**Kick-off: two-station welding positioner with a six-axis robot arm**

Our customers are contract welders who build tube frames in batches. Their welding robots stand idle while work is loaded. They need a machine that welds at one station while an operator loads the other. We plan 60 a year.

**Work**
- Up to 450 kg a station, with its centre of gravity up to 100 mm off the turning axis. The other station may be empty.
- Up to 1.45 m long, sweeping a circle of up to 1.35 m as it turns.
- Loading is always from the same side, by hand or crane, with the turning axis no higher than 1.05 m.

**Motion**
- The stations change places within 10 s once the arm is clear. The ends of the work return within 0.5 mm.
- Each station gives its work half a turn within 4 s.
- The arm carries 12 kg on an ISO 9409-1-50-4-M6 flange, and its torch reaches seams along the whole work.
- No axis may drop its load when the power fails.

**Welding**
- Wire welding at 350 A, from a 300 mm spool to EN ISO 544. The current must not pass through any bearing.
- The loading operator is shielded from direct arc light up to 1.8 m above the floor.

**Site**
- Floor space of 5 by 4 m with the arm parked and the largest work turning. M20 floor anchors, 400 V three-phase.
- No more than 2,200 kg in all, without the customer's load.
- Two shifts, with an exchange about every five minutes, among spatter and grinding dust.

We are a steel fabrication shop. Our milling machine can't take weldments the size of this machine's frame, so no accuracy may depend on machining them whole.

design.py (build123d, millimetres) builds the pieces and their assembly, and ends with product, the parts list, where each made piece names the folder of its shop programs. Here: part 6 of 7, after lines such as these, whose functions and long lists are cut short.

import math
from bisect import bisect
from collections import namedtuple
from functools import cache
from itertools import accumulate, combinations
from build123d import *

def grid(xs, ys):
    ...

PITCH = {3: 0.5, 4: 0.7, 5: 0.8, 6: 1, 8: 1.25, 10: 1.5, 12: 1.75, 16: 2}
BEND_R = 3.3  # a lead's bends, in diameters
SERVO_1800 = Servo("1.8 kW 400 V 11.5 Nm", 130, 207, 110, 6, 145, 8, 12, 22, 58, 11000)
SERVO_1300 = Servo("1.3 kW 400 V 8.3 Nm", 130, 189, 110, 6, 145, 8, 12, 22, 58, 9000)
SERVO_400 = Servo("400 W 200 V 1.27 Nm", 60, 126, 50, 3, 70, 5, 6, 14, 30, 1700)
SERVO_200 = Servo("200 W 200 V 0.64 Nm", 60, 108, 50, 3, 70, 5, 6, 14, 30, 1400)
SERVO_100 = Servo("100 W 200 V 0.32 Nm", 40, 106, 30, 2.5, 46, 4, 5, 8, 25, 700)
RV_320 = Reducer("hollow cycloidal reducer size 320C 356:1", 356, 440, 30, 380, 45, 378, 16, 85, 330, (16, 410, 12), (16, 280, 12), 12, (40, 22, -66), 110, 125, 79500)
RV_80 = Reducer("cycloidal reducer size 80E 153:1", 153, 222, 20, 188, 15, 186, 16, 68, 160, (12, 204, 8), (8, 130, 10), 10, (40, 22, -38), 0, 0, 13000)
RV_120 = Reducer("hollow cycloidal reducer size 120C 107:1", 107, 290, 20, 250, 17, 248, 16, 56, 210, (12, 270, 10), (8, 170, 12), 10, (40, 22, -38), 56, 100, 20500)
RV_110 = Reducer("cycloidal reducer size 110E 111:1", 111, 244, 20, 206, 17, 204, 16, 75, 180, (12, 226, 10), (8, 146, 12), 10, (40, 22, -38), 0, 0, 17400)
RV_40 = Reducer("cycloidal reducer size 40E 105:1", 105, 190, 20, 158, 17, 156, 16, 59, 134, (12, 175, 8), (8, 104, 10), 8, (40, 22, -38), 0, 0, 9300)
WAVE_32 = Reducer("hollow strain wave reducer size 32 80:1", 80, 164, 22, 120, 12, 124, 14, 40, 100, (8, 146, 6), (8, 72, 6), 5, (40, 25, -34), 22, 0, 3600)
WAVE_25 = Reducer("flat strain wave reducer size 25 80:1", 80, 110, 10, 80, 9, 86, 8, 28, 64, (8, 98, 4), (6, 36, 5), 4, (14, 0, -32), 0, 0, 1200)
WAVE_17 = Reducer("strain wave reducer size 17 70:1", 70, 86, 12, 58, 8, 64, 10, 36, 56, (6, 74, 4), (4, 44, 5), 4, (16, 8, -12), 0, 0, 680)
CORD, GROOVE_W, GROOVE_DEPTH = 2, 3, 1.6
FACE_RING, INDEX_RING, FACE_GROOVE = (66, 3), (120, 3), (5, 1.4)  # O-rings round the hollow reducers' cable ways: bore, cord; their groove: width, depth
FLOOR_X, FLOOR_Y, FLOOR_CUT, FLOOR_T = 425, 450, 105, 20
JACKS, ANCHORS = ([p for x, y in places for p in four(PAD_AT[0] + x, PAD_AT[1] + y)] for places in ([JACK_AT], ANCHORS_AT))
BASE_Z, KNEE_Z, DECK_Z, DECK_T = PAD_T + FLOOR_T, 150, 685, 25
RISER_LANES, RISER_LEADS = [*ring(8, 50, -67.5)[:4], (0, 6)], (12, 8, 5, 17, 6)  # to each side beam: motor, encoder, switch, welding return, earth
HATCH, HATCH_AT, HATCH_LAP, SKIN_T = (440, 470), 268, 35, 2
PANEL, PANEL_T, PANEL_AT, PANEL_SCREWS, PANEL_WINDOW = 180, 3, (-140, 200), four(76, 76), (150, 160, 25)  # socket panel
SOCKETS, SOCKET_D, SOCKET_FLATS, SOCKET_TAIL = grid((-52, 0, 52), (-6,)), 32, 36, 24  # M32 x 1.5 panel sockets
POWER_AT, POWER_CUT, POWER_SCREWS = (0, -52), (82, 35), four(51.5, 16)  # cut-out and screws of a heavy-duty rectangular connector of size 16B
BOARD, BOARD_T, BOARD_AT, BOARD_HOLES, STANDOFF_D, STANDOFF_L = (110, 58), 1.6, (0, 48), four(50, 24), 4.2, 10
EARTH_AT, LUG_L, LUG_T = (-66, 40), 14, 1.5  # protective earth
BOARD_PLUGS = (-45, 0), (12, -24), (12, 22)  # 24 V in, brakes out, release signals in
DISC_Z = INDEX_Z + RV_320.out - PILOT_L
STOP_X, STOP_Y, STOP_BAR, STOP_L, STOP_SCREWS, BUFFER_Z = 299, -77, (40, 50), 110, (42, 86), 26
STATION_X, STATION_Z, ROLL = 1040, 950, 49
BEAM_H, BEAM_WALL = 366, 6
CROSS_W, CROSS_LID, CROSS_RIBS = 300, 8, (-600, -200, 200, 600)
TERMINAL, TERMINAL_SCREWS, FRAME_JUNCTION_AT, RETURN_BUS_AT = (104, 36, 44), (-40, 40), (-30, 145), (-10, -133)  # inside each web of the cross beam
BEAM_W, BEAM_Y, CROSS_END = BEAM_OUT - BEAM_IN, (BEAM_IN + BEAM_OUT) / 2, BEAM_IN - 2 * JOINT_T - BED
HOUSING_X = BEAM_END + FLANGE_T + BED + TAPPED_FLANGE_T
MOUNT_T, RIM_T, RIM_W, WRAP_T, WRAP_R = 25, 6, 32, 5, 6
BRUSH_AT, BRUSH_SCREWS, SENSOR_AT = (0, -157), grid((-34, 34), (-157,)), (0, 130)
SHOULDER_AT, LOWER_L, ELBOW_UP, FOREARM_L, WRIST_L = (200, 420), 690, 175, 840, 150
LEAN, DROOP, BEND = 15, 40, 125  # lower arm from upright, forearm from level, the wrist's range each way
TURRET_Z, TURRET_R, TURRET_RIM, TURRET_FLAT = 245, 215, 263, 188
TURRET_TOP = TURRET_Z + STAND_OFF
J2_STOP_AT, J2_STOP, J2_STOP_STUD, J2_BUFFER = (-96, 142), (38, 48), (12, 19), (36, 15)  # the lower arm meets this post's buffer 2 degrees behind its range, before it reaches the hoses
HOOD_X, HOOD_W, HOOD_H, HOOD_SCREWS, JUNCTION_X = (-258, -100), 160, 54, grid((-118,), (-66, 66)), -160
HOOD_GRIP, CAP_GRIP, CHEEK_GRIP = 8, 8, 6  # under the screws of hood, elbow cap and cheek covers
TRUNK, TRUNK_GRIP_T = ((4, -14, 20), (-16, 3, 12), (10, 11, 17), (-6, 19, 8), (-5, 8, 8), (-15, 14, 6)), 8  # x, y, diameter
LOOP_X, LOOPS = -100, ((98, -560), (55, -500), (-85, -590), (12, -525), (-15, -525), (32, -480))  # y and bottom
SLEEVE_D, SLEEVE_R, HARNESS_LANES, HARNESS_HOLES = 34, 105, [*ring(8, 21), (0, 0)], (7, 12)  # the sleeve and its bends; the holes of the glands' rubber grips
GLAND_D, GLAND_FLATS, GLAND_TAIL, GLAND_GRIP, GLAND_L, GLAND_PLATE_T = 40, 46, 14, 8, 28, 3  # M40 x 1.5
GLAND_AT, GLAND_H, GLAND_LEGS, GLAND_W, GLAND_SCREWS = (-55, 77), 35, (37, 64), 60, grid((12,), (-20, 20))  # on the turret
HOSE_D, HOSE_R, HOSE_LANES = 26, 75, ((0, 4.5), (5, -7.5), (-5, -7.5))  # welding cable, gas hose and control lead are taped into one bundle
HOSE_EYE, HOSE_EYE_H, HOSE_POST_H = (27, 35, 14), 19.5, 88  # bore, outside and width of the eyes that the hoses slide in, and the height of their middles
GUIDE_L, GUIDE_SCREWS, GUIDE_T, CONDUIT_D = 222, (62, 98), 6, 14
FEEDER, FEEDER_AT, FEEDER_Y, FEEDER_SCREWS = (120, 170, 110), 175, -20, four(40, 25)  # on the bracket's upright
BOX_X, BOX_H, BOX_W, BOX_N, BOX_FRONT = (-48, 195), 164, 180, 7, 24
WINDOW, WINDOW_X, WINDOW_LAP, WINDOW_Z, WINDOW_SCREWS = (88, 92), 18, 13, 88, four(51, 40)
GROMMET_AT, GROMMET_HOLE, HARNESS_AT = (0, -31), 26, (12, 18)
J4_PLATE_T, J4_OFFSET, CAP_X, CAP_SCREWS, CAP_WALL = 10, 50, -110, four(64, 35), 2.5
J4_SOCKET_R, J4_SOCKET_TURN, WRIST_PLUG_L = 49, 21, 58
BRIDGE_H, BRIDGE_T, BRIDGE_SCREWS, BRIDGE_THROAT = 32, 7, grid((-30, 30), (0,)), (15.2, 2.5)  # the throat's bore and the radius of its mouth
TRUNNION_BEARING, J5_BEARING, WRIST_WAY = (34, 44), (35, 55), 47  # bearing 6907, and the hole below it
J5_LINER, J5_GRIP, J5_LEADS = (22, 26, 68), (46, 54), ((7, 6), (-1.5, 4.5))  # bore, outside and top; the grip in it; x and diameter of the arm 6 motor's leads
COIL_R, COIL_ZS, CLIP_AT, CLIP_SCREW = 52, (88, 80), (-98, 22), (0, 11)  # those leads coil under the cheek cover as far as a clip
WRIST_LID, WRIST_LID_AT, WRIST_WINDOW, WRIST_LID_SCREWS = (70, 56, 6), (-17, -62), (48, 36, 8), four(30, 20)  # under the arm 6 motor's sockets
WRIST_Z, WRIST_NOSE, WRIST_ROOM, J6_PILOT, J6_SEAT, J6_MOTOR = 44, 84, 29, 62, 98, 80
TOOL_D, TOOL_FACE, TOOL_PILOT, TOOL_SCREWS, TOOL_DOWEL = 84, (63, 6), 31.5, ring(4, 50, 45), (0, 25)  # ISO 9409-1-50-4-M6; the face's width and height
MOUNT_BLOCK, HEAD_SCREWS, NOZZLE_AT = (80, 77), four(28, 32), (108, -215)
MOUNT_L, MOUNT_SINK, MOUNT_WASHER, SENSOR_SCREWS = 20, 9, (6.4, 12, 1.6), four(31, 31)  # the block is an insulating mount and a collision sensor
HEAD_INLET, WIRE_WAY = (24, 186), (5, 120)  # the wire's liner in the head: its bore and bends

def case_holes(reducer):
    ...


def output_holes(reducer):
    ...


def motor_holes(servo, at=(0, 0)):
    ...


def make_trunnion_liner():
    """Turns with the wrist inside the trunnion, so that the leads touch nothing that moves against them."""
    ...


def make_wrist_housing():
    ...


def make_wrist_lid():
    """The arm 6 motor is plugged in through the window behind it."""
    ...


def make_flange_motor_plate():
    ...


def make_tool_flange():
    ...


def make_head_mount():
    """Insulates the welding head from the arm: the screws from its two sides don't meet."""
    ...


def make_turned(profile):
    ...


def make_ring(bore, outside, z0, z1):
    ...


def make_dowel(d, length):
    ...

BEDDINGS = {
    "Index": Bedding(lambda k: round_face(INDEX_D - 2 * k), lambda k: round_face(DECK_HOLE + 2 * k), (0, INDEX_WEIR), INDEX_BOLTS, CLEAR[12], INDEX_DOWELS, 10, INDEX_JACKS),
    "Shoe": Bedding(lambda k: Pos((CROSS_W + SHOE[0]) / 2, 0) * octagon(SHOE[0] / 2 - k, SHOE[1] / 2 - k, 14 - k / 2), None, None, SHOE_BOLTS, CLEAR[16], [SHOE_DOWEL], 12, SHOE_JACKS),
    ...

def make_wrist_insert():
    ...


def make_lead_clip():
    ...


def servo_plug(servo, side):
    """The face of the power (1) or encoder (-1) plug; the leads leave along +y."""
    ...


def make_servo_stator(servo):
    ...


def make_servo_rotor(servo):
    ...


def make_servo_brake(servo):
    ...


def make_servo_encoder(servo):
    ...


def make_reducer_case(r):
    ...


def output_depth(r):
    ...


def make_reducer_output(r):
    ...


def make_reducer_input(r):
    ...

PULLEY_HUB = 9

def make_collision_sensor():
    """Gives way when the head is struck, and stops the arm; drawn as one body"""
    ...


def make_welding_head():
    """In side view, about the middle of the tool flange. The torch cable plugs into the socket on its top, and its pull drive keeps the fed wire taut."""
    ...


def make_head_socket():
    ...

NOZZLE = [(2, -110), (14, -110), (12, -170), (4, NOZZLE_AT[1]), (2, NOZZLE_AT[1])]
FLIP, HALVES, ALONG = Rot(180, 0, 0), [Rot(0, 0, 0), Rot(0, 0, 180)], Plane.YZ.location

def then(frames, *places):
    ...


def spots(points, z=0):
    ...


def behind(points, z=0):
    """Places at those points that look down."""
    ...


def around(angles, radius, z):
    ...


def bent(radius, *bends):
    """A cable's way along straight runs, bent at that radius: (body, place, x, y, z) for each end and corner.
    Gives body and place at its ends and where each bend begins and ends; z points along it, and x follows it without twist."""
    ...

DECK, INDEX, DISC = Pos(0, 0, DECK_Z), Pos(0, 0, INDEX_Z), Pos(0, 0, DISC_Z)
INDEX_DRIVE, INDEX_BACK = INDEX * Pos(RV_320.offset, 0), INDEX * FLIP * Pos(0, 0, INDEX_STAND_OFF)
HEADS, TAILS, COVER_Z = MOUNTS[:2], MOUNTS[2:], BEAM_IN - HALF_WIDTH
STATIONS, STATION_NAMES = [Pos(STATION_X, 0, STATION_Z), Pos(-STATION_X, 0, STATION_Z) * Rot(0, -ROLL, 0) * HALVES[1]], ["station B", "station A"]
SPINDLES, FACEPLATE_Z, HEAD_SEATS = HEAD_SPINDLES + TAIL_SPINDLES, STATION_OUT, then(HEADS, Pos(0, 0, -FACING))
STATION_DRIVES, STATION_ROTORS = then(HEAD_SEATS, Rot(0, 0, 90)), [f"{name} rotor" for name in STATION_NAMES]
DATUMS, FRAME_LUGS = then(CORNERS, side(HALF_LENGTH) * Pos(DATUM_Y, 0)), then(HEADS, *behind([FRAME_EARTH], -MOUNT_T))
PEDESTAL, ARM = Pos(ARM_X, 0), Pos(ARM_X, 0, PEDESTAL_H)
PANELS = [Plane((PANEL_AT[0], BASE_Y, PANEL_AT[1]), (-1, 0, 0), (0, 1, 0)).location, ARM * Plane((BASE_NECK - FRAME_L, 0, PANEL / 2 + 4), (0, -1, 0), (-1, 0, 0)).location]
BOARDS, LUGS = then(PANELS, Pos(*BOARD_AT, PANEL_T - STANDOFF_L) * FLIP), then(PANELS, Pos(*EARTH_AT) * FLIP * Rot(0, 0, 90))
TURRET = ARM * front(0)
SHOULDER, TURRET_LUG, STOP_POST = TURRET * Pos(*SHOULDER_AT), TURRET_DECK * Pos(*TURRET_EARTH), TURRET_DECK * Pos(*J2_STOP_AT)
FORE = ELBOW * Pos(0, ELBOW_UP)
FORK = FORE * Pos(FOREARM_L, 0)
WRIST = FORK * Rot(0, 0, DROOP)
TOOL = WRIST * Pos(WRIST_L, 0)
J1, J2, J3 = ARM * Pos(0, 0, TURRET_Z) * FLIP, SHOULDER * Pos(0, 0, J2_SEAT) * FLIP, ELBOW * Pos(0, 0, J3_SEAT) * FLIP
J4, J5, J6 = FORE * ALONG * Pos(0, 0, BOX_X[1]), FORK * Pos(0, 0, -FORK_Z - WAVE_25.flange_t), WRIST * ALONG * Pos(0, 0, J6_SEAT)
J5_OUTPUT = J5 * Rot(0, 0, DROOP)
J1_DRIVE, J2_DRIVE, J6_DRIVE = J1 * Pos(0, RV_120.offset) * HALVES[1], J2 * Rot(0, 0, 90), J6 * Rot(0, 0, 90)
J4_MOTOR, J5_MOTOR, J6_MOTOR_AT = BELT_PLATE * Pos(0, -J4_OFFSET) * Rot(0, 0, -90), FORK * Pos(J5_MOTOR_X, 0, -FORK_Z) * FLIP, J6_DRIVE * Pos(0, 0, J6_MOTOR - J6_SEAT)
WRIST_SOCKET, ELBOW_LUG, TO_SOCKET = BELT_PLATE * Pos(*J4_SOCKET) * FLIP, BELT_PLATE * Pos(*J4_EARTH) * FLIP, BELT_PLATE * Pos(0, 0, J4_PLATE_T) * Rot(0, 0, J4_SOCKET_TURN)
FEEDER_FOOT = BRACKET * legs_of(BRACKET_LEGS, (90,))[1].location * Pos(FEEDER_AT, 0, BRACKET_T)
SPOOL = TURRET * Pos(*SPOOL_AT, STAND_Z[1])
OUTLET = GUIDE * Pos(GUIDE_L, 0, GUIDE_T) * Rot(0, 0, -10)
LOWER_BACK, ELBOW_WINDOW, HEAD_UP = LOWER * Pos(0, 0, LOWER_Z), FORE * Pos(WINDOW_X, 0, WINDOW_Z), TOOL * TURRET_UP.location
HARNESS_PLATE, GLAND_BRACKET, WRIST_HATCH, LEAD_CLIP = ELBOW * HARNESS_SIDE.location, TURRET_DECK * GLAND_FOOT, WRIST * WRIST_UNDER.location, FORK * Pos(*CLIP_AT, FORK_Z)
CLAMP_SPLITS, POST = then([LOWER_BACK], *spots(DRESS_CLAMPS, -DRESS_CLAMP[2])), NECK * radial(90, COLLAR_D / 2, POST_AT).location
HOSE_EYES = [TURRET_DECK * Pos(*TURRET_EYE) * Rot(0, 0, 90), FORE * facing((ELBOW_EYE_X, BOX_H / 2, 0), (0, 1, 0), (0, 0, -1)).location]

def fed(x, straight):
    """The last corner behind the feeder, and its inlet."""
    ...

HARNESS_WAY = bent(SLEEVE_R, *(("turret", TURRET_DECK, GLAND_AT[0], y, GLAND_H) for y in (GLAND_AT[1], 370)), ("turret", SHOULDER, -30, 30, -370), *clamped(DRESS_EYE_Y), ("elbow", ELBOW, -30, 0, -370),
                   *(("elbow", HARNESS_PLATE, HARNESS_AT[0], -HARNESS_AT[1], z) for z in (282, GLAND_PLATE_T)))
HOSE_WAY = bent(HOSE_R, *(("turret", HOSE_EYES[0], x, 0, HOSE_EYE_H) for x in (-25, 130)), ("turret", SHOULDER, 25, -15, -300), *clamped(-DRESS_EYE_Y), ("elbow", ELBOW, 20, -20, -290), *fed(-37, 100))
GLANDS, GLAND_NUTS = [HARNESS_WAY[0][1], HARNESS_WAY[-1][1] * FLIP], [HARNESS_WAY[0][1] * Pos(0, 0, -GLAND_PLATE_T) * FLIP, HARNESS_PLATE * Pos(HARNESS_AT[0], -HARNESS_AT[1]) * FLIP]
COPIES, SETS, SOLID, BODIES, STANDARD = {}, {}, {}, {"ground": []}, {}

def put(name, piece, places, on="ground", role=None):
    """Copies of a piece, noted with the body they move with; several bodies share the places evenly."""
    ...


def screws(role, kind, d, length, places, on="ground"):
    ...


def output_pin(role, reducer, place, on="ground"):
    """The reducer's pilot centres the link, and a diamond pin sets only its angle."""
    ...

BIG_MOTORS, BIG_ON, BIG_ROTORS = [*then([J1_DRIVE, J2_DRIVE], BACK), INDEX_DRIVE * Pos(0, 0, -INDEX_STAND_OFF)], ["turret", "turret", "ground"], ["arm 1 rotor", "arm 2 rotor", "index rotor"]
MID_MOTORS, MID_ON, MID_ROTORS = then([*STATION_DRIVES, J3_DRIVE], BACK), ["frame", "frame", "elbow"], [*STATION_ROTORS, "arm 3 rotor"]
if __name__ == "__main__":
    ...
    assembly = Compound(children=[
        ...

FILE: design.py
        *put("Bearing 6907 outer", make_ring(42.2, J5_BEARING[1], *TRUNNION_BEARING), FORK, "wrist"),  # Bearing 6907 outer
        *put("Lead clip", make_lead_clip(), LEAD_CLIP, "forearm"),  # Lead clip
        *screws("lead clip", "Screw", 4, 12, LEAD_CLIP * Pos(*CLIP_SCREW, 4), "forearm"),  # Screw M4x12
        *put("Wrist housing", make_wrist_housing(), WRIST, "wrist"),  # Wrist housing
        *put("Trunnion liner", make_trunnion_liner(), WRIST, "wrist"),  # Trunnion liner
        *put("Wrist insert", make_wrist_insert(), WRIST, "wrist"),  # Wrist insert
        *put("Wrist lid", make_wrist_lid(), WRIST_HATCH, "wrist"),  # Wrist lid
        *screws("wrist lid", "Button screw", 4, 8, then([WRIST_HATCH], *spots(WRIST_LID_SCREWS, SKIN_T)), "wrist"),  # Button screw M4x8
        *screws("arm 5 output", "Screw", 5, 20, then([WRIST], *spots(output_holes(WAVE_25), -WRIST_ROOM - 2)), "wrist"),  # Screw M5x20
        *output_pin("arm 5 dowel", WAVE_25, J5_OUTPUT, "wrist"),  # Diamond pin 4x12
        *put("Flange motor plate", make_flange_motor_plate(), WRIST * ALONG, "wrist"),  # Flange motor plate
        *put("Servo 100 stator", make_servo_stator(SERVO_100), J6_MOTOR_AT, "wrist"),  # Servo 100 stator
        *put("Servo 100 rotor", make_servo_rotor(SERVO_100), J6_MOTOR_AT, "arm 6 rotor"),  # Servo 100 rotor
        *put("Servo 100 brake", make_servo_brake(SERVO_100), J6_MOTOR_AT, "wrist"),  # Servo 100 brake
        *put("Servo 100 encoder", make_servo_encoder(SERVO_100), J6_MOTOR_AT, "wrist"),  # Servo 100 encoder
        *screws("arm 6 motor", "Screw", 4, 12, then([J6_MOTOR_AT], *behind(motor_holes(SERVO_100), -SERVO_100.flange_t)), "wrist"),  # Screw M4x12
        *put("Wave 17 case", make_reducer_case(WAVE_17), J6, "wrist"),  # Wave 17 case
        *put("Wave 17 output", make_reducer_output(WAVE_17), J6, "flange"),  # Wave 17 output
        *put("Wave 17 input", make_reducer_input(WAVE_17), J6_DRIVE, "arm 6 rotor"),  # Wave 17 input
        *screws("arm 6 case", "Screw", 4, 35, then([J6], *spots(case_holes(WAVE_17), WAVE_17.flange_t)), "wrist"),  # Screw M4x35
        *put("Tool flange", make_tool_flange(), WRIST * ALONG, "flange"),  # Tool flange
        *screws("arm 6 output", "Screw", 5, 20, then([WRIST * ALONG], *spots(output_holes(WAVE_17), WRIST_L - 7)), "flange"),  # Screw M5x20
        *output_pin("arm 6 dowel", WAVE_17, J6, "flange"),  # Diamond pin 4x12
        *put("Dowel", make_dowel(6, 16), TOOL * ALONG * Pos(*TOOL_DOWEL, -7.5), "flange"),  # Dowel
        *put("Head mount", make_head_mount(), TOOL * ALONG, "flange"),  # Head mount
        *put("Washer M6", make_ring(*MOUNT_WASHER[:2], 0, MOUNT_WASHER[2]), then([TOOL * ALONG], *behind(TOOL_SCREWS, MOUNT_L - MOUNT_SINK), *spots(SENSOR_SCREWS, MOUNT_SINK)), "flange"),  # Washer M6
        *screws("mount", "Screw", 6, 20, then([TOOL * ALONG], *spots(TOOL_SCREWS, MOUNT_L - MOUNT_SINK)), "flange"),  # Screw M6x20
        *put("Collision sensor", make_collision_sensor(), TOOL * ALONG, "flange"),  # Collision sensor
        *screws("sensor", "Screw", 6, 20, then([TOOL * ALONG], *behind(SENSOR_SCREWS, MOUNT_SINK)), "flange"),  # Screw M6x20
        *put("Welding head", make_welding_head(), TOOL, "flange"),  # Welding head
        *put("Head socket", make_head_socket(), TOOL, "flange"),  # Head socket
        *put("Head nozzle", make_turned(NOZZLE), HEAD_UP * Pos(NOZZLE_AT[0], 0), "flange"),  # Head nozzle
        *screws("head", "Screw", 6, 20, then([TOOL * ALONG], *spots(HEAD_SCREWS, MOUNT_BLOCK[1] + 8)), "flange"),  # Screw M6x20
    ])

    # ------------------------------------------------------------ pieces
    BLACK, ORANGE, WHITE, STEEL, S235 = "#202020 paint", "#a8531f paint", "#f4f4f4 paint", "blackened steel", "mild steel S235"
    MADE = [
        (S235, BLACK, "Floor plate, Foot pad, Base front wall, Base rear wall, Base end wall, Base rib, Base deck, Cross beam floor, Cross beam web, Cross beam lid, Cross beam rib, Cross beam shoe, "
                      "Cross beam flange, Side beam pad, Side beam back, Side beam face, Side beam floor, Side beam lid, Side beam rib, Side beam flange, Jack ledge, Eye boss, Fixture rail, Fixture end, "
                      "Fixture bar, Fixture cheek, Drive cheek, Clamp pad, Screen rail, Screen post, Wing inner post, Wing outer post, Wing rail, Post foot, Post gusset, Wing plate, Pedestal floor, Pedestal wall, Pedestal web, "
                      "Pedestal fin, Pedestal top, Spool stand, Wing shim, Datum plate"),
        (S235, ORANGE, "Turning disc, Striker, Housing flange, Headstock plate, Tailstock plate, Headstock wrap, Tailstock wrap, Housing rim, Level pad"),
        (S235, "zinc steel", "Stop block, Tension plate, Nut bar"), (S235, WHITE, "Arm stop, Guide arm, Hose bracket, Gland bracket, Harness plate"), (S235, "#b4b4b4 paint", "Socket frame, Socket panel"),
        ("steel DC01", ORANGE, "Ring guard, Middle cover, Housing cover"), ("steel DC01", "#383838 paint", "Screen middle sheet, Screen lap sheet, Screen side sheet, Wing sheet"),
        ("steel DC01", BLACK, "Base hatch, Base band, Shoulder shroud, Elbow shroud, Elbow cover, Wrist lid"), ("steel DC01", WHITE, "Lower arm cover, Elbow hub cover"),
        ("structural steel S355", "steel", "Flex ring"), (S235, "steel", "Flex pad"), ("steel C45", "steel", "Faceplate"), ("steel C45", STEEL, "Tail shaft, Motor adapter, Tool flange"), ("steel C45", "zinc steel", "End washer, Trunnion, Datum pin, Shoulder stop"), ("spring steel", "steel", "Spool spring"),
        ("stainless steel 303", "stainless steel", "Zero pointer"), ("hardened shaft steel", "steel", "Hollow shaft"), ("stainless steel 304", "stainless steel", "Cable sleeve"),
        ("cast iron", WHITE, "Arm base, Turret"), ("cast iron", ORANGE, "Index housing"), ("ductile iron", WHITE, "Lower arm"), ("aluminium A356", WHITE, "Elbow housing, Wrist fork"), ("aluminium A356", BLACK, "Wrist housing"),
        ("aluminium 6061-T6", WHITE, "Belt plate, Tube hub, Forearm tube, Flange motor plate, Spool spindle"), ("aluminium 6061-T6", BLACK, "Fork neck"), ("aluminium 6061-T6", "aluminium", "Brake washer"),
        ("phenolic laminate", WHITE, "Head mount"), ("phenolic laminate", "brown plastic", "Faceplate insulator"),
        ("PA12", "#f4f4f4 plastic", "Harness hood"), ("PA12", "#5a5a5a plastic", "Elbow cap"), ("PA12", "#1a1a1a plastic", "Cheek cover, Cable tube, Trunk liner, Sleeve bridge, Trunnion liner"), ("FR4", "green plastic", "Brake board")]
    pieces = {name: {"folder": name.lower().replace(" ", "_"), "material": material, "finish": finish} for material, finish, names in MADE for name in names.split(", ")}
    pieces |= STANDARD | {name: {"bought": standard} for name, standard in {
        "Nut M16": "ISO4032 M16", "Nut M12": "ISO4032 M12", "Nut M8": "ISO4032 M8", "Nut M6": "ISO4032 M6", "Washer M16": "ISO7089 M16", "Washer M12": "ISO7089 M12", "Washer M6": "ISO7089 M6", "Washer M5": "ISO7089 M5",
        "O-ring 66": "ORING {}x{}".format(*FACE_RING), "O-ring 120": "ORING {}x{}".format(*INDEX_RING), "Switch nut": "ISO4035 M12x1", "Standoff": f"STANDOFF M3x{STANDOFF_L}", "Dowel": "ISO2338 6x16",
        **{f"O-ring {r.spigot - 3}": f"ORING {r.spigot - 2 * GROOVE_DEPTH:g}x{CORD}" for r in (RV_320, RV_80, RV_120, RV_110, RV_40)}}.items()}

    def point(place, *local):
        return [round(v, 3) for v in (place * Pos(*local or (0, 0, 0))).position]

    def way(place, *local):
        return [round(v, 6) for v in (place * Pos(*local or (0, 0, 1))).position - place.position]

    def threads(places, d, depth, male=False, pitch=None):
        return [{"male": male, "d": d, "pitch": pitch or PITCH[d], "from": point(p), "to": point(p, 0, 0, -depth)} for p in places]

    def buy(name, title, finish, grams, tapped=(), material="steel"):
        pieces[name] = {"bought": title, "finish": finish, "material": material, "grams": round(grams, 1)} | ({"threads": list(tapped)} if tapped else {})

    for watts, servo in {1800: SERVO_1800, 1300: SERVO_1300, 400: SERVO_400, 200: SERVO_200, 100: SERVO_100}.items():
        for part, finish, share in (("stator", "black paint", 0.55), ("rotor", "steel", 0.22), ("brake", "black paint", 0.18), ("encoder", "black plastic", 0.05)):
            buy(f"Servo {watts} {part}", f"AC servo motor {servo.title} with 24 V spring brake, thermal protector and absolute encoder", finish, servo.grams * share)
    for name, r in {"Reducer 320": RV_320, "Reducer 80": RV_80, "Reducer 120": RV_120, "Reducer 110": RV_110, "Reducer 40": RV_40, "Wave 32": WAVE_32, "Wave 25": WAVE_25, "Wave 17": WAVE_17}.items():
        sleeve = round(SOLID[f"{name} input-1"][0].volume * 0.00785)
        buy(f"{name} case", r.title, STEEL, (r.grams - sleeve) * 0.55)
        buy(f"{name} output", r.title, "steel", (r.grams - sleeve) * 0.45, threads(spots(output_holes(r), r.out), r.holes[2], output_depth(r)))
        buy(f"{name} input", r.title, "steel", sleeve, threads(around([0], r.sleeve[0] / 2, r.sleeve[2] + 8), 5, 7.5) if r is WAVE_32 else ())
    for name in BEDDINGS:
        buy(f"{name} bed", "steel-filled epoxy chocking resin, injected in place", "dark grey resin", SOLID[f"{name} bed-1"][0].volume * 0.0022, material="resin")
        buy(f"{name} dam", "self-adhesive polyethylene foam strip 4 x 3, cut to fit", "black foam", SOLID[f"{name} dam-1"][0].volume * 0.0002, material="foam")
    for name in ("Middle skirt", "Side skirt", "Wing skirt"):
        buy(name, "self-adhesive flame-retardant rubber strip 34 x 3, cut to fit", "black rubber", SOLID[f"{name}-1"][0].volume * 0.0013, material="rubber")
    buy("Tail bearing housing", "self-aligning flange bearing UCF 211", "dark green paint", 2400, material="cast iron")
    buy("Tail bearing insert", "self-aligning flange bearing UCF 211", "steel", 1000)
    # The holder's own spring presses the brush on the faceplate and follows the tail shaft's float; it is not drawn
    buy("Brush holder", "sprung welding earth brush 300 A in an insulated holder", "brass", 760, material="brass")
    buy("Brush", "sprung welding earth brush 300 A in an insulated holder", "copper", 260, material="copper")
    buy("Power socket", "rectangular motor connector size 16B, 40 ways and earth, 500 V 16 A, in a bulkhead housing", "grey paint", 260, material="aluminium")
    for name, title in {"Signal socket": "keyed signal socket M32, 60 V 5 A", "Wrist socket": "keyed bulkhead socket M32, 250 V 9 A, 24 ways with crimp contacts", "Feeder socket": "keyed socket M32 with a gas way and 12 control pins",
                        "Return socket": "insulated welding return socket M32, 600 A", "Torch socket": "insulated welding socket M32, 400 A, for 70 mm2"}.items():
        mouth = threads([Pos(0, 0, 12)], SOCKET_D, 9, True, 1.5) if name == "Wrist socket" else []
        buy(name, title, "black plastic" if "insulated" in title else "nickel", 140, threads([Pos()], SOCKET_D, SOCKET_TAIL, True, 1.5) + mouth, "brass")
    buy("Wrist plug", "keyed cable plug M32, 250 V 9 A, 24 ways, with coupling nut and cable clamp", "nickel", 110, threads([Pos(0, 0, 12)], SOCKET_D, 8, False, 1.5), "brass")
    buy("Harness gland", "split gland M40x1.5 for a corrugated sleeve 34, with a slit rubber grip for 9 leads", "black plastic", 50, threads([Pos()], GLAND_D, GLAND_TAIL, True, 1.5), "PA6")
    buy("Gland nut", "split lock nut M40x1.5", "black plastic", 4, threads([Pos(0, 0, 5)], GLAND_D, 5, False, 1.5), "PA6")
    buy("Hose eye", "hinged hose eye 27 with stud M8", "black plastic", 14, threads([Pos()], 8, 8, True), "PA6")
    buy("Hose post", "hinged and swivelling hose eye 27 on a post, with stud M10", "black paint", 85, threads([Pos()], 10, 18, True), "aluminium")
    for part, share in (("inner", 0.3), ("outer", 0.7)):
        buy(f"Bearing 6805 {part}", "deep groove ball bearing 6805 2Z C3, 25 x 37 x 7", "steel", 22 * share)
        buy(f"Bearing 6907 {part}", "deep groove ball bearing 6907 2RS, 35 x 55 x 10", "steel", 75 * share)
    buy("Socket nut", "lock nut M32x1.5", "nickel", 14, threads([Pos(0, 0, 5)], SOCKET_D, 5, False, 1.5), "brass")
    buy("Buffer", "polyurethane buffer 50 x 50 with stud M10", "light grey rubber", 150, threads([Pos()], 10, 12, True), "TPU")
    buy("Arm buffer", "polyurethane stop sleeve 48 x 38 on a steel bush for M16", "black rubber", 150, material="TPU")
    buy("Shoulder buffer", "domed polyurethane buffer 36 x 15, 90 Shore A, with stud M8", "black rubber", 32, threads([Pos()], 8, 10, True), "TPU")
    for name, thread, length in (("Hood", 5, HOOD_GRIP), ("Cap", 4, CAP_GRIP), ("Bridge", 4, BRIDGE_H), ("Cheek", 4, CHEEK_GRIP)):
        buy(f"{name} screw sleeve", f"flanged steel sleeve (compression limiter) for M{thread}, {length} long", "zinc steel", SOLID[f"{name} screw sleeve-1"][0].volume * 0.00785)
    buy("Proximity switch", "inductive proximity switch M12x1, 24 V PNP, 4 mm", "nickel", 45, threads([Pos()], 12, 85, True, 1), "brass")
    buy("Lifting eye M16", "eye bolt DIN 580 M16", "#303030 paint", 280, threads([Pos()], 16, 27, True))
    buy("Lifting eye M12", "eye bolt DIN 580 M12", "zinc steel", 180, threads([Pos()], 12, 20.5, True))
    buy("Grease filler", "grease filler with cap, M10", "zinc steel", 150, threads([Pos()], 10, 12, True))
    buy("Grease nipple", "grease nipple DIN 71412 A M8", "zinc steel", 5, threads([Pos()], 8, 6, True))
    buy("Grease plug", "sealing screw plug M8", "zinc steel", 6, threads([Pos()], 8, 8, True))
    buy("Shaft seal", "radial shaft seal DIN 3760 40x55x8", "black rubber", 18, material="rubber NBR")
    buy("Wide washer M6", "wide washer ISO 7093 M6", "zinc steel", 2.8)
    buy("Thick washer M6", "hardened washer DIN 6340 M6", STEEL, 4.5)
    buy("Thick washer M8", "hardened washer DIN 6340 M8", STEEL, 11)
    buy("Thick washer M10", "thick washer DIN 7349 M10", STEEL, 13)
    buy("Insulating bush", "collared insulating bush for M10, glass epoxy", "green plastic", 2.5, material="FR4")
    buy("Dowel liner", "insulating bush 10 x 16 x 16, glass epoxy, outside 0.25 under for potting", "green plastic", 3.4, material="FR4")
    buy("Round work pin", "locating pin DIN 6321 B 12", STEEL, 10)
    buy("Flattened work pin", "flattened locating pin DIN 6321 C 12", STEEL, 6)
    buy("Cable insert", "split rubber grommet 90 with cord grip for 10 leads", "black rubber", 190, material="rubber")
    buy("Trunk insert", "split rubber grommet 56 with cord grip for 6 leads", "black rubber", 17, material="rubber")
    buy("Wrist insert", "split rubber grommet 22 with cord grip for 2 leads", "black rubber", 3, material="rubber")
    buy("Motor grommet", "split rubber grommet 26", "black rubber", 3, material="rubber")
    buy("Harness clamp", "half of a twin hose clamp 34 and 26", "black plastic", 45, material="PA6")
    buy("Lead clip", "hinged twin cable clip 6 and 4.5", "black plastic", 4, material="PA6")
    buy("Cable tie", "cable tie 3.6", "black plastic", 0.4, material="PA6")
    buy("Earth lug", "earth ring lug M6 with toothed lock washer", "copper", 4, material="copper")
    buy("Harness junction", "keyed modular harness connector, 72 ways and earth", "grey plastic", 180, material="PA6")
    for name, title, grams in (("Frame junction", "keyed modular harness connector, 24 ways and earth", 180), ("Return bus", "insulated three-way welding cable connector, 500 A", 420)):
        buy(name, title, "grey plastic", grams, threads(behind(grid(TERMINAL_SCREWS, (0,))), 5, 10), "PA6")
    buy("Toggle clamp", "upright toggle clamp 2.5 kN", "zinc steel", 380)
    buy("Workpiece", "customer's tube frame", "#dcdcdc paint", 7600)
    pieces["Workpiece"]["prop"] = True
    for bore in (14, 25):
        buy(f"Pulley {bore}", f"toothed pulley HTD 5M z24 for a 9 belt, bore {bore}", "aluminium", 50, threads(around([180], 17, PULLEY_HUB / 2), 4, 17 - bore / 2), "aluminium")
    buy("Forearm belt", "toothed belt HTD 220-5M-9", "black rubber", 8, material="rubber")
    buy("Wrist belt", "toothed belt HTD 420-5M-9", "black rubber", 15, material="rubber")
    buy("Spool drum", "see-through wire spool D 300", "clear", 700, material="PC")  # drawn empty; full, it bears 15 kg of wire
    buy("Spool felt", "self-adhesive felt ring 46 x 66 x 4", "grey felt", 3, material="felt")
    buy("Wire guide", "insulating push-in outlet guide for welding wire, with a ceramic eye", "black plastic", 90, threads([FLIP], 8, 14), "PA6")
    buy("Wire feeder", "four-roll robot wire feeder 24 V with gas valve, insulated from its foot", "#e6e6e6 paint", 3800, threads(behind(FEEDER_SCREWS), 6, 12), "aluminium")
    buy("Collision sensor", "hollow torch collision sensor with a normally closed contact", "#e6e6e6 paint", 620, threads(behind(SENSOR_SCREWS, MOUNT_L), 6, 12) + threads(spots(HEAD_SCREWS, MOUNT_BLOCK[1]), 6, 14), "aluminium")
    for name, finish, grams in (("Welding head", "#e6e6e6 paint", 2600), ("Head socket", "black plastic", 250), ("Head nozzle", "nickel", 200)):
        buy(name, "push-pull robot welding head 350 A with nozzle", finish, grams, material="aluminium")
    pieces["Floor plate"]["threads"] = threads(spots(JACKS, FLOOR_T), 16, FLOOR_T)
    pieces["Base deck"]["threads"] = threads(spots(grid((-STOP_X, STOP_X), (0,)), DECK_T), 12, DECK_T, pitch=1)
    pieces["Headstock plate"]["threads"] = threads([Pos(*SENSOR_AT)], 12, MOUNT_T, pitch=1)
    pieces["Shoulder stop"]["threads"] = threads([Pos(0, 0, -4)], J2_STOP_STUD[0], J2_STOP_STUD[1] - 4, True)
    pieces["Datum pin"]["threads"], pieces["Zero pointer"]["threads"] = threads([Pos(0, 0, -4)], 8, 14, True), threads([Pos()], 10, 16, True)

    # ------------------------------------------------------------ joins: MAG fillet and corner welds, pressed seals, bearings and standoffs
    # Socket screws are grade 12.9 where they hold a drive in iron or steel, and 8.8 in aluminium and elsewhere; every screw and set screw without a patch or a lock nut goes in with thread locker.
    def each(role, k=0, shares=1):
        size = len(SETS[role]) // shares
        return SETS[role][k * size:(k + 1) * size]

    def joined(how, first, *others):
        """Joins each copy of the first piece to the copies of the others that it touches."""
        boxes = {c: SOLID[c][0].bounding_box(optimal=False) for role in (first, *others) for c in each(role)}
        near = lambda a, b: all(lo < hi + 0.5 for p, q in ((a, b), (b, a)) for lo, hi in zip(boxes[p].min, boxes[q].max))
        return [[a, b, how] for a in each(first) for role in others for b in each(role) if near(a, b) and SOLID[a][0].distance_to(SOLID[b][0]) < 0.3]

    SEAMS = [("Foot pad", "Floor plate"), ("Base front wall", "Floor plate", "Base deck"), ("Base rear wall", "Floor plate", "Base deck"), ("Base end wall", "Floor plate", "Base front wall", "Base rear wall", "Base deck"),
             ("Base rib", "Floor plate", "Base front wall", "Base rear wall", "Base deck"), ("Striker", "Turning disc"),
             ("Cross beam rib", "Cross beam floor", "Cross beam web"), ("Cross beam web", "Cross beam floor", "Cross beam lid", "Cross beam shoe"), ("Cross beam flange", "Cross beam floor", "Cross beam web", "Cross beam lid"),
             ("Side beam rib", "Side beam floor", "Side beam back", "Side beam lid"), ("Side beam back", "Side beam floor", "Side beam lid", "Side beam pad"), ("Side beam face", "Side beam floor", "Side beam lid"),
             ("Side beam flange", "Side beam floor", "Side beam lid", "Side beam back", "Side beam face", "Jack ledge"), ("Eye boss", "Side beam lid"),
             ("Housing flange", "Headstock plate", "Tailstock plate", "wrap", "Housing rim"), ("wrap", "Headstock plate", "Tailstock plate", "Housing rim", "Level pad"),
             ("Fixture rail", "Fixture end", "Fixture bar"), ("Fixture cheek", "Fixture end"), ("Drive cheek", "Fixture end"), ("Clamp pad", "Fixture rail", "Fixture bar"),
             ("Screen rail", "Screen post", "Wing inner post", "Wing outer post", "Screen middle sheet", "Screen lap sheet", "Screen side sheet", "Wing sheet"), ("Wing rail", "Wing inner post", "Wing outer post", "Wing sheet"),
             ("Screen post", "Post foot", "Post gusset", "Screen middle sheet", "Screen lap sheet"), ("Post gusset", "Post foot"), ("Wing inner post", "Wing plate", "Screen side sheet", "Wing sheet"), ("Wing outer post", "Wing sheet"),
             ("Pedestal wall", "Pedestal floor", "Pedestal web", "Pedestal fin", "Pedestal top"), ("Pedestal web", "Pedestal floor", "Pedestal top"), ("Pedestal fin", "Pedestal floor", "Pedestal top")]
    joins = [j for seam in SEAMS for j in joined("weld", *seam)]
    joins += joined("press", "Standoff", "Socket panel") + joined("press", "Shaft seal", "Motor adapter", "Turret", "Elbow housing", "Index housing")  # self-clinching shanks and oversize rubber rims are drawn at their seats' size
    joins += [["Bearing 6805 outer-1", "Belt plate-1", "press"], ["Bearing 6907 outer-1", "Wrist housing-1", "press"], ["Wrist insert-1", "Trunnion liner-1", "press"], ["Cable tie-1", "Sleeve bridge-1", "tie"],
              ["Dowel-1", "Tool flange-1", "press"], ["Cable insert-1", "Turning disc-1", "press"], ["Trunk insert-1", "Turret-1", "press"],
              ["Bearing 6907 inner-1", "Trunnion-1", "glue"], ["Trunnion liner-1", "Wrist housing-1", "glue"], ["Cable sleeve-1", "Tube hub-1", "glue"]]  # glue: retaining compound
    joins += [["Bearing 6805 inner-1", "Hollow shaft-1", "press"]]  # a push fit on the h6 shaft, kept in place by its balls
    PRESSED = [("index dowel", "Index housing"), ("disc dowel", "Reducer 320 output"), ("joint dowel", "Cross beam flange"), ("flange dowel", "Side beam flange"),
               ("faceplate dowel", "Reducer 80 output", "Tail shaft"), ("flex dowel", "Faceplate"), ("cheek dowel", "Drive cheek"),
               ("work pin", "Clamp pad"), ("arm dowel", "Pedestal top"), ("arm 1 dowel", "Reducer 120 output"), ("arm 2 dowel", "Reducer 110 output"), ("arm 3 dowel", "Reducer 40 output"),
               ("arm 4 dowel", "Wave 32 output"), ("tube dowel", "Tube hub", "Fork neck"), ("neck dowel", "Wrist fork"), ("arm 5 dowel", "Wave 25 output"), ("arm 6 dowel", "Wave 17 output")]  # the interference is that of m6 in H7
    BEDDED = {"Index": "Base deck", "Shoe": "Turning disc", "Joint": "Cross beam flange", "Flange": "Side beam flange", "Arm": "Pedestal top"}
    BONDED = [*((f"{name} {part}", plate) for name, plate in BEDDED.items() for part in ("dam", "bed")),
              ("Middle skirt", "Screen middle sheet"), ("Side skirt", "Screen side sheet"), ("Wing skirt", "Wing inner post"), ("Spool felt", "Brake washer"),  # a bed's other face has a release agent
              ("shoe dowel", "Cross beam shoe"), ("fixture dowel", "Faceplate"), ("Dowel liner", "Faceplate")]  # retaining compound on the dowels, epoxy round the liners
    joins += [j for how, pairs in (("press", PRESSED), ("glue", BONDED)) for pair in pairs for j in joined(how, *pair)]

    # Where two dowels share a joint, it is lined up and screwed tight first; their holes are then reamed through all its pieces and its bed at once, and the slip side is opened with a second reamer.
    REAMED = [("Index housing", "Base deck"), ("Cross beam shoe", "Turning disc"), ("Cross beam flange", "Side beam pad"), ("Side beam flange", "Housing flange"), ("Arm base", "Pedestal top"),
              ("Flex ring", "Flex pad", "Faceplate"), ("Flex ring", "Flex pad", "Drive cheek"), ("Fixture cheek", "Faceplate")]
    together = sorted({pair for stack in REAMED for pair in combinations(stack, 2)})

    # ------------------------------------------------------------ axes, gear trains and drives
    def hinge(name, on, moves, place, limits=None, **more):
        return {"name": name, "type": "hinge", "on": on, "moves": moves, "at": point(place), "axis": way(place)} | ({"range": limits} if limits else {}) | more

    def spins(name, on, place):
        return hinge(name, on, name, place)

    def unit(rotor, joint, ratio, name, k=1):
        return {"follows": rotor, "drive": joint, "ratio": ratio, "between": [f"{name} input-{k}", f"{name} output-{k}"], "unit": True}

    def drive(joint, watts, rated, peak, speed, k=1):
        return {"joint": joint, "by": [f"Servo {watts} stator-{k}", f"Servo {watts} rotor-{k}"], "rated": rated, "peak": peak, "speed": speed, "brake": True}

    # "after": the arm first draws back from the work. With the torch cable on, the controller keeps arm 4 and arm 6 together within half a turn each way.
    CLEAR_OF_CELL = {"arm 2": -35, "arm 1": 90}
    joints = [
        hinge("index", "ground", "frame", DECK, [0, 180], after=CLEAR_OF_CELL), spins("index rotor", "ground", INDEX_DRIVE),
        hinge("station A", "frame", "station A", HEADS[1], after={"arm 2": -35}), hinge("station B", "frame", "station B", HEADS[0]),
        *(spins(name, "frame", head) for name, head in zip(STATION_ROTORS, HEADS)),
        hinge("arm 1", "ground", "turret", ARM, [-165, 165], after={"arm 2": -35}), spins("arm 1 rotor", "turret", J1_DRIVE),
        hinge("arm 2", "turret", "lower arm", J2, [-77 - LEAN, 153 - LEAN], after={"arm 3": -135, "arm 1": 90}), spins("arm 2 rotor", "turret", J2),
        hinge("arm 3", "lower arm", "elbow", J3, [-140, 50]), spins("arm 3 rotor", "elbow", J3),
        hinge("arm 4", "elbow", "forearm", J4, [-170, 170], after={"arm 2": -35}), spins("arm 4 wave", "elbow", J4), spins("arm 4 rotor", "elbow", J4_MOTOR * FLIP),
        hinge("arm 5", "forearm", "wrist", J5, [-BEND - DROOP, BEND - DROOP], after={"arm 2": -35, "arm 6": 90}), spins("arm 5 wave", "forearm", J5), spins("arm 5 rotor", "forearm", J5_MOTOR * FLIP),
        hinge("arm 6", "wrist", "flange", J6, [-360, 360], after={"arm 2": -35}), spins("arm 6 rotor", "wrist", J6),
        hinge("spool", "turret", "spool", SPOOL, holds_by=["Spool felt-1", "Spool drum-1"])]
    couples = [
        unit("index rotor", "index", RV_320.ratio, "Reducer 320"),
        *(unit(f"{name} rotor", name, RV_80.ratio, "Reducer 80", k + 1) for k, name in enumerate(STATION_NAMES)),
        unit("arm 1 rotor", "arm 1", RV_120.ratio, "Reducer 120"), unit("arm 2 rotor", "arm 2", RV_110.ratio, "Reducer 110"), unit("arm 3 rotor", "arm 3", -RV_40.ratio, "Reducer 40"),
        unit("arm 4 wave", "arm 4", -WAVE_32.ratio, "Wave 32"), {"follows": "arm 4 rotor", "drive": "arm 4 wave", "between": ["Pulley 14-1", "Pulley 25-1"], "belt": "Forearm belt-1"},
        unit("arm 5 wave", "arm 5", -WAVE_25.ratio, "Wave 25"), {"follows": "arm 5 rotor", "drive": "arm 5 wave", "between": ["Pulley 14-2", "Pulley 14-3"], "belt": "Wrist belt-1"},
        unit("arm 6 rotor", "arm 6", -WAVE_17.ratio, "Wave 17")]
    # Ratings are the lower of the reducer's own and motor x ratio x efficiency (0.8 cycloidal, 0.7 strain wave).
    drives = [drive("index", 1800, 3136, 7840, 23, 3), drive("station B", 1300, 780, 1960, 60), drive("station A", 1300, 780, 1960, 60, 2),
              drive("arm 1", 1800, 980, 2450, 160), drive("arm 2", 1800, 1020, 2540, 150, 2), drive("arm 3", 1300, 410, 1030, 170, 3),
              drive("arm 4", 400, 71, 210, 350), drive("arm 5", 200, 35, 105, 350), drive("arm 6", 100, 15, 45, 500)]

    # ------------------------------------------------------------ cables
    def strand(d, finish, stops, u=0, v=0):
        """A cable along a way, so far off its middle."""
        return {"d": d, "finish": finish, "through": [[on, [round(c, 2) for c in point(place, u, v, 0)], [round(c, 4) for c in way(place)]] for on, place in stops]}

    def lead(d, finish, *bends, radius=0):
        return strand(d, finish, bent(radius or BEND_R * d, *bends))

    def spliced(*parts):
        """One cable of lengths that follow each other."""
        return parts[0] | {"through": [stop for k, part in enumerate(parts) for stop in part["through"][k > 0:]]}

    def plugged(on, motor, servo, pole, straight):
        """The last corner before a motor's plug, and the plug."""
        x, y, z = servo_plug(servo, pole)
        return (on, motor, x, y + straight, z), (on, motor, x, y, z)

    def socket(panel, k, straight, x=0):
        """From the power socket (0) or a round one, to the first corner."""
        at = [(POWER_AT[0], POWER_AT[1] + 6), *SOCKETS][k]
        return [("ground", PANELS[panel], at[0] + x, at[1], PANEL_T - SOCKET_TAIL - out) for out in (0, straight)]

    # The cabinet, which is left out, holds the nine amplifiers and the two-channel stop circuit. On a stop the amplifiers halt the axes, the brakes close, and only then is the torque taken off.
    # The welding source, and the fence and light curtain that keep people from the swinging frame and the arm, are left out with it.
    # Rails: 400 V three-phase, 6 A and 20 A peak to the index and to arm 1 and 2, 14 A peak to each station and arm 3; 200 V, 9 A peak to arm 4 and 5 and 3 A to arm 6; 24 V 5 A to each brake board;
    # 5 V 2 A to the encoders; 24 V 0.1 A to the four proximity switches. The cabinet fuses the motor rails.
    # Each motor has a power lead with its brake pair from the power socket, and an encoder lead from the first signal socket; the positioner's switches go to its second.
    # Of the power socket's 40 ways the arm takes 32: 18 phases, six brake pairs and the board's 24 V. The positioner takes 17, and the two are keyed apart.
    # The frame's leads unplug inside the cross beam, the arm's on the turret, and those of arm 5 and 6 again at the wrist plug, behind the harness plate.
    # Welding circuit, 350 A: torch socket, welding cable (70 mm2: 5 A/mm2 and 31 W/m), feeder, torch cable, head, work, fixture, faceplates, two brushes a station, return bus, return socket.
    # Spool, guide, conduit, feeder, head mount and faceplates insulate it from the earthed machine. The gas hose, and the control lead of feeder, pull drive and collision sensor, come from the feeder socket.
    # Protective earth goes from each power socket to a stud on its panel, by leads of its own to both headstocks and the turret, from the junction to the elbow, and as a core of every power lead to that motor's frame.
    # The brake board behind each socket panel has a relay for each brake, which that axis's amplifier or its release button closes: the index and the operator's station stay braked and without torque
    # while the other station turns. The brake pairs that leave the board are drawn as one lead back to the power socket
    POWER, SIGNAL, DRESS, RETURN, EARTH, WORLD = "orange rubber", "grey rubber", "#2a2a2a rubber", "black rubber", "green-yellow rubber", Pos()
    cables = [lead(d, finish, *socket(0, k, 110, x), *plugged("ground", BIG_MOTORS[2], SERVO_1800, pole, 110)) for d, finish, k, x, pole in ((12, POWER, 0, -14, 1), (8, SIGNAL, 1, 0, -1))]
    cables += [lead(5, SIGNAL, *socket(0, 2, 50), ("ground", WORLD, x * 0.9, 230, 420), ("ground", WORLD, x, 0, 540), ("ground", WORLD, x, 0, DECK_Z - 81)) for x in (STOP_X, -STOP_X)]
    for panel in (0, 1):
        cables.append(lead(4, EARTH, *socket(panel, 0, 22, -34), ("ground", LUGS[panel], LUG_L, 0, 43), ("ground", LUGS[panel], LUG_L, 0, 10)))
        for k, x, plug in zip((0, 0, 1), (-25, 26, 8), BOARD_PLUGS):
            cables.append(lead(6 if x > 20 else 4, SIGNAL if k else POWER, *socket(panel, k, 22, x), ("ground", BOARDS[panel], *plug, 36), ("ground", BOARDS[panel], *plug, BOARD_T)))
    TERMINAL_X, PLUG_Z, BUS_TOP = CROSS_W / 2 - BEAM_WALL - TERMINAL[2], STATION_Z + FRAME_JUNCTION_AT[1], STATION_Z + RETURN_BUS_AT[1] + TERMINAL[1] / 2

    for n, half in enumerate(HALVES):
        def riser(k, lane, z):
            """From the panel through the reducer and the grip in the disc, up to that height."""
            start = socket(0, k, 130, (0, 13)[n] * (k == 0)) if k < 4 else [("ground", LUGS[0], LUG_L, 0, out) for out in (10, 70)]
            return *start, ("ground", half, *RISER_LANES[lane], PANEL_AT[1] + POWER_AT[1] + 14), *(("frame", half, *RISER_LANES[lane], high) for high in (DISC_Z, z))

        def outward(lane, z, y):
            """From the junction along the cross beam into the side beam."""
            x, start, high = RISER_LANES[lane][0], FRAME_JUNCTION_AT[0] + TERMINAL[0] / 2, PLUG_Z + math.copysign(8, z)
            plug = TERMINAL_X + (10 if lane % 2 else 32)
            return [("frame", half, *p) for p in ((plug, start, high), (plug, start + 45, high), (x, 150, STATION_Z + z), (x, y, STATION_Z + z))]
        for finish, k, lane in ((POWER, 0, 0), (SIGNAL, 1, 1), (SIGNAL, 2, 2), (EARTH, 4, 4)):
            cables.append(lead(RISER_LEADS[lane], finish, *riser(k, lane, PLUG_Z + 9 * (lane == 4)), ("frame", half, TERMINAL_X, RISER_LANES[lane][1], PLUG_Z + 9 * (lane == 4))))
        cables.append(lead(RISER_LEADS[3], RETURN, *riser(3, 3, STATION_Z - 20), *(("frame", half, TERMINAL_X + 26, RISER_LANES[3][1], z) for z in (STATION_Z - 20, BUS_TOP))))
        for finish, pole, lane in ((POWER, 1, 0), (SIGNAL, -1, 1)):
            z = pole * servo_plug(SERVO_1300, 1)[0]
            cables.append(lead(RISER_LEADS[lane], finish, *outward(lane, z, 1140), ("frame", half, HOUSING_X + 10, 1140, STATION_Z + z), *plugged("frame", MID_MOTORS[n], SERVO_1300, pole, 30)))
        cables.append(lead(RISER_LEADS[2], SIGNAL, *outward(2, 45, 1040), ("frame", half, HOUSING_X + 30, 1040, STATION_Z + 45), ("frame", HEADS[n], *SENSOR_AT, -80), ("frame", HEADS[n], *SENSOR_AT, FACEPLATE_Z - 101)))
        cables.append(lead(RISER_LEADS[4], EARTH, *outward(4, -72, 1025), ("frame", half, HOUSING_X, 1025, STATION_Z - 72), *(("frame", FRAME_LUGS[n], LUG_L, 0, z) for z in (50, 10))))
        for s, y, mount in ((1, -20, HEADS[n]), (-1, -45, TAILS[1 - n])):
            z = STATION_Z - 50 * s
            run = (TERMINAL_X + 22, y, BUS_TOP), (TERMINAL_X + 22, y, z), (45, 60, z), (45, BEAM_Y, z), (s * (HOUSING_X + 10), BEAM_Y, z)
            cables.append(lead(15, RETURN, *(("frame", half, *p) for p in run), ("frame", mount, *BRUSH_AT, -130), ("frame", mount, *BRUSH_AT, -48)))

    JUNCTION, RUN_Z = JUNCTION_X + 18, TURRET_TOP + 20

    def trunk(k, start, high):
        """From the panel down the pedestal in a loop, and up through the hollow reducer and the grip in the turret."""
        (x, y, _), (out, low) = TRUNK[k], LOOPS[k]
        loop = (LOOP_X, out, 56), (LOOP_X, out, low), (x, y, low)
        return *start, *(("ground", ARM, *p) for p in loop), ("turret", ARM, x, y, TURRET_Z), ("turret", ARM, x, y, RUN_Z + high)

    cables += [lead(TRUNK[k][2], finish, *trunk(k, socket(1, k, 90), 19), ("turret", ARM, JUNCTION, TRUNK[k][1], RUN_Z + 19), radius=3.1 * TRUNK[k][2]) for k, finish in enumerate((POWER, SIGNAL))]
    start = ("ground", LUGS[1], LUG_L, 0, 10), ("ground", LUGS[1], LUG_L, 0, 22), ("ground", LUGS[1], LUG_L, -24, 50), ("ground", LUGS[1], LUG_L, -24, 110)
    cables.append(lead(TRUNK[5][2], EARTH, *trunk(5, start, 36), ("turret", ARM, -85, -46, RUN_Z + 30), *(("turret", TURRET_LUG, LUG_L, 0, z) for z in (40, 10))))
    for d, pole in ((12, 1), (7, -1)):
        y = 26 - 5 * pole
        cables.append(lead(d, DRESS, ("turret", ARM, JUNCTION, y, RUN_Z - 5), *(("turret", ARM, -24, y, RUN_Z + up) for up in (-5, 80)), *plugged("turret", BIG_MOTORS[0], SERVO_1800, pole, y + 36)))
        cables.append(lead(d, DRESS, ("turret", ARM, JUNCTION, -y, RUN_Z - 4), ("turret", ARM, -82 + 5 * pole, -y, RUN_Z - 4), ("turret", ARM, -82 + 5 * pole, -194 + 6 * pole, RUN_Z - 4), ("turret", ARM, 0, -200 + 6 * pole, RUN_Z - 4),
                           *plugged("turret", BIG_MOTORS[1], SERVO_1800, pole, 70)))

    def harness(d, finish, lane, straight, *inside):
        """From the junction through both glands and the sleeve, so far into the elbow, and on by those corners."""
        (u, v), (_, near), (_, far) = HARNESS_LANES[lane], HARNESS_WAY[0], HARNESS_WAY[-1]
        return spliced(lead(d, finish, *(("turret", near, *p) for p in ((GLAND_AT[0] - JUNCTION, v, u - 57), (u, v, u - 57), (u, v, 0))), radius=40 - u), strand(d, finish, HARNESS_WAY, u, v),
                       lead(d, finish, ("elbow", far, u, v, 0), ("elbow", far, u, v, straight), *inside))

    # The sleeve hangs free for 0.8 m round arm 2 and 0.7 m round arm 3. A power lead holds three phases, earth and the brake pair: 1.5 mm2 in 12, 0.75 in 7 and 6.5, and 0.5 in 6.
    cables.append(strand(SLEEVE_D, DRESS, [("turret", GLANDS[0] * Pos(0, 0, GLAND_GRIP)), *HARNESS_WAY[1:-1], ("elbow", GLANDS[1] * Pos(0, 0, GLAND_GRIP) * FLIP)]))
    for d, pole, lane, x in ((12, 1, 8, WINDOW_X - 3.5), (5.5, -1, 4, WINDOW_X + 6)):
        cables.append(harness(d, DRESS, lane, 49 + 8 * pole, ("elbow", FORE, x + 2, GROMMET_AT[1] - 14, 6 * pole - 20), ("elbow", FORE, x - 0.5, GROMMET_AT[1] + 3, 166), *plugged("elbow", MID_MOTORS[2], SERVO_1300, pole, 26)))
    for d, pole, lane in ((7, 1, 1), (4.5, -1, 2)):
        cables.append(harness(d, DRESS, lane, 40 - 4 * pole, ("elbow", FORE, 62 + 4 * pole, 55, -5), *plugged("elbow", J4_MOTOR, SERVO_400, pole, 26)))
    cables.append(harness(4, EARTH, 3, 62, *(("elbow", ELBOW_LUG, LUG_L, 0, z) for z in (50, 10))))

    def coiled(d, x, z):
        """Out of the trunnion's liner and nearly twice round it. The 250 degrees of arm 5 only wind this half metre of spiral closer or wider, between 36 and 54 mean radius."""
        bend, around_axis = BEND_R * d, lambda centre, turn, radius: WRIST * Pos(centre, 0, z) * Rot(0, 0, turn) * Pos(radius, 0) * Rot(-90, 0, 0)
        centre, turns = x - bend * math.sqrt(2), range(225, 800, 30)
        inner = bend - centre
        return [("wrist", WRIST * Pos(x, 0, J5_GRIP[1])), ("wrist", WRIST * Pos(x, 0, z - bend)), *(("forearm", around_axis(centre, turn, bend)) for turn in (45, 90, 135, 180)),
                *(("forearm", around_axis(0, turn, inner + (COIL_R - inner) * (turn - 180) / (turns[-1] - 180))) for turn in turns)]

    # The leads of arm 5 and 6 are drawn through the forearm before their contacts are pushed into the wrist socket; arm 4 twists them over the 0.7 m from the tie to the fork.
    for k, (d, pole, lane, u, v) in enumerate(((6.5, 1, 0, -3.3, -2.4), (4.5, -1, 7, -2.5, 3.2), (6, 1, 6, 3.3, -2.4), (4.5, -1, 5, 2.5, 3.2))):
        loop = [("elbow", WRIST_SOCKET, *p) for p in ((62 - u, v, 170 - u), (u, v, 170 - u), (u, v, WRIST_PLUG_L))]
        cables.append(harness(d, DRESS, lane, 45 + v, *loop))
        high = 41.2 + 2.7 * pole
        run = [("elbow", TO_SOCKET, u, *p) for p in ((J4_SOCKET_R - v, SOCKET_TAIL - J4_PLATE_T), (J4_SOCKET_R - v, high), (v, high))] + [("forearm", TO_SOCKET, u, v, BOX_X[0] - J4_PLATE_T - FOREARM_L + 191)]
        if k < 2:
            cables.append(lead(d, DRESS, *run, ("forearm", FORK, -191, -52, 30), *plugged("forearm", J5_MOTOR, SERVO_200, pole, 23)))
            continue
        x, z = J5_LEADS[k - 2][0], COIL_ZS[k - 2]
        coil = coiled(d, x, z)
        to_clip = lead(d, DRESS, ("forearm", coil[-1][1], 0, 0, 0), ("forearm", coil[-1][1], 0, 0, 50), *(("forearm", FORK, out, CLIP_AT[1], z) for out in (CLIP_AT[0] + 16, CLIP_AT[0] - 30)),
                       ("forearm", FORK, -191, 2.7 * pole, z), *run[::-1])
        to_motor = lead(d, DRESS, *plugged("wrist", J6_MOTOR_AT, SERVO_100, pole, 33)[::-1], ("wrist", WRIST, -58, -42, -5 * pole), ("wrist", WRIST, -58, 8 - 8 * pole, 21), *(("wrist", WRIST, x, 0, up) for up in (24.5, J5_GRIP[1])))
        cables.append(spliced(to_motor, strand(d, DRESS, coil), to_clip))

    for k, (u, v), finish, start in zip((2, 3, 4), HOSE_LANES, (RETURN, "blue rubber", SIGNAL), (socket(1, 3, 90), socket(1, 2, 90, -5), socket(1, 2, 90, 5))):
        rise = lead(TRUNK[k][2], finish, *trunk(k, start, 55 if k == 2 else 14), *(("turret", HOSE_WAY[0][1], u, v, back) for back in (-33, 0)))
        cables.append(spliced(rise, strand(TRUNK[k][2], finish, HOSE_WAY, u, v)))
    # The wire's conduit stays on the spool's side of the arm, where the lower arm never comes: 1.8 m of it stands in a free loop from the guide to an eye on top of the elbow, and it crosses there to the feeder.
    CONDUIT, in_eye = (CONDUIT_D, "white plastic"), lambda x: ("elbow", HOSE_EYES[1], x, 0, HOSE_EYE_H)
    cables.append(spliced(lead(*CONDUIT, *(("turret", OUTLET, x, 0, 22) for x in (57, 340)), ("lower arm", TURRET, -180, 1110, 580), in_eye(-390), in_eye(0), radius=250),
                          lead(*CONDUIT, in_eye(0), in_eye(80), *fed(40, 110), radius=100)))
    # The torch cable slides in the post's eye and arches over the wrist into the head's socket, well above the work; the arch is the slack for arm 4, 5 and 6.
    cables.append(lead(20, RETURN, *(("elbow", FEEDER_FOOT, 0, FEEDER_Y - FEEDER[1] / 2 - y, 37) for y in (20, 70)), *(("forearm", POST, x, 0, HOSE_POST_H) for x in (90, -190)),
                       ("forearm", TOOL, -120, 420, -380), *(("flange", TOOL, HEAD_INLET[0], y, 0) for y in (420, HEAD_INLET[1])), radius=120))
    cables.append(lead(4, DRESS, *(("flange", TOOL, x, -28, z) for x, z in ((50, -MOUNT_BLOCK[0] / 2), (50, -58), (100, -58), (100, -24)))))

    # ------------------------------------------------------------ order of assembly
    UP, DOWN = [0, 0, 1], [0, 0, -1]

    def fit(copies, toward=UP, travel=300):
        return [{"put": each(copies) if isinstance(copies, str) else copies, "from": toward, "travel": travel}]

    def on_axis(copies, travel, local=(0, 0, 1)):
        """Each copy comes in along an axis of its own; those that share it go in one step."""
        ways = {}
        for copy in each(copies) if isinstance(copies, str) else copies:
            ways.setdefault(tuple(v + 0.0 for v in way(SOLID[copy][1], *local)), []).append(copy)
        return [{"put": same, "from": list(toward), "travel": travel} for toward, same in ways.items()]

    def screw_in(role, k=0, shares=1):
        copies = each(role, k, shares)
        return on_axis(copies, int(copies[0].rpartition("x")[2].partition("-")[0]) + 3)

    def first(copies):
        return [{"put": each(copies) if isinstance(copies, str) else copies}]

    def aside(name, steps, toward=UP, travel=300):
        return [{"group": name, "steps": steps}, {"put": [f"@{name}"], "from": toward, "travel": travel}]

    def stretched(copies):
        """O-rings are rolled over their spigots into the groove."""
        return [{"put": [copy], "in_place": "opened"} for copy in copies]

    def dammed(name, k=0, shares=1):
        return on_axis(each(f"{name} dam", k, shares), 20, (0, 0, -1) if name == "Joint" else (0, 0, 1))

    def injected(name, k=0, shares=1):
        return [{"put": [copy], "in_place": "poured"} for copy in each(f"{name} bed", k, shares)]

    def bedded(name, k=0, shares=1):
        """The bolted joint is lined up on its set screws, and then injected."""
        return screw_in(f"{name} jack", k, shares) + injected(name, k, shares)

    def led_in(copies, travel, then_away):
        """In from the side, and then along its own axis."""
        return [{"put": [copy], "path": [way(SOLID[copy][1], 0, 0, travel), then_away(point(SOLID[copy][1]))]} for copy in copies]

    def pin(role, k=0, shares=1):
        copies = each(role, k, shares)
        return on_axis(copies, int(copies[0].rpartition("x")[2].partition("-")[0]) + 5)

    def greased(k):
        return on_axis(each("Grease nipple", k, 5) + each("Grease plug", k, 6), 12)

    def motor(watts, k=1):
        return [f"Servo {watts} {part}-{k}" for part in ("stator", "rotor", "brake", "encoder")]
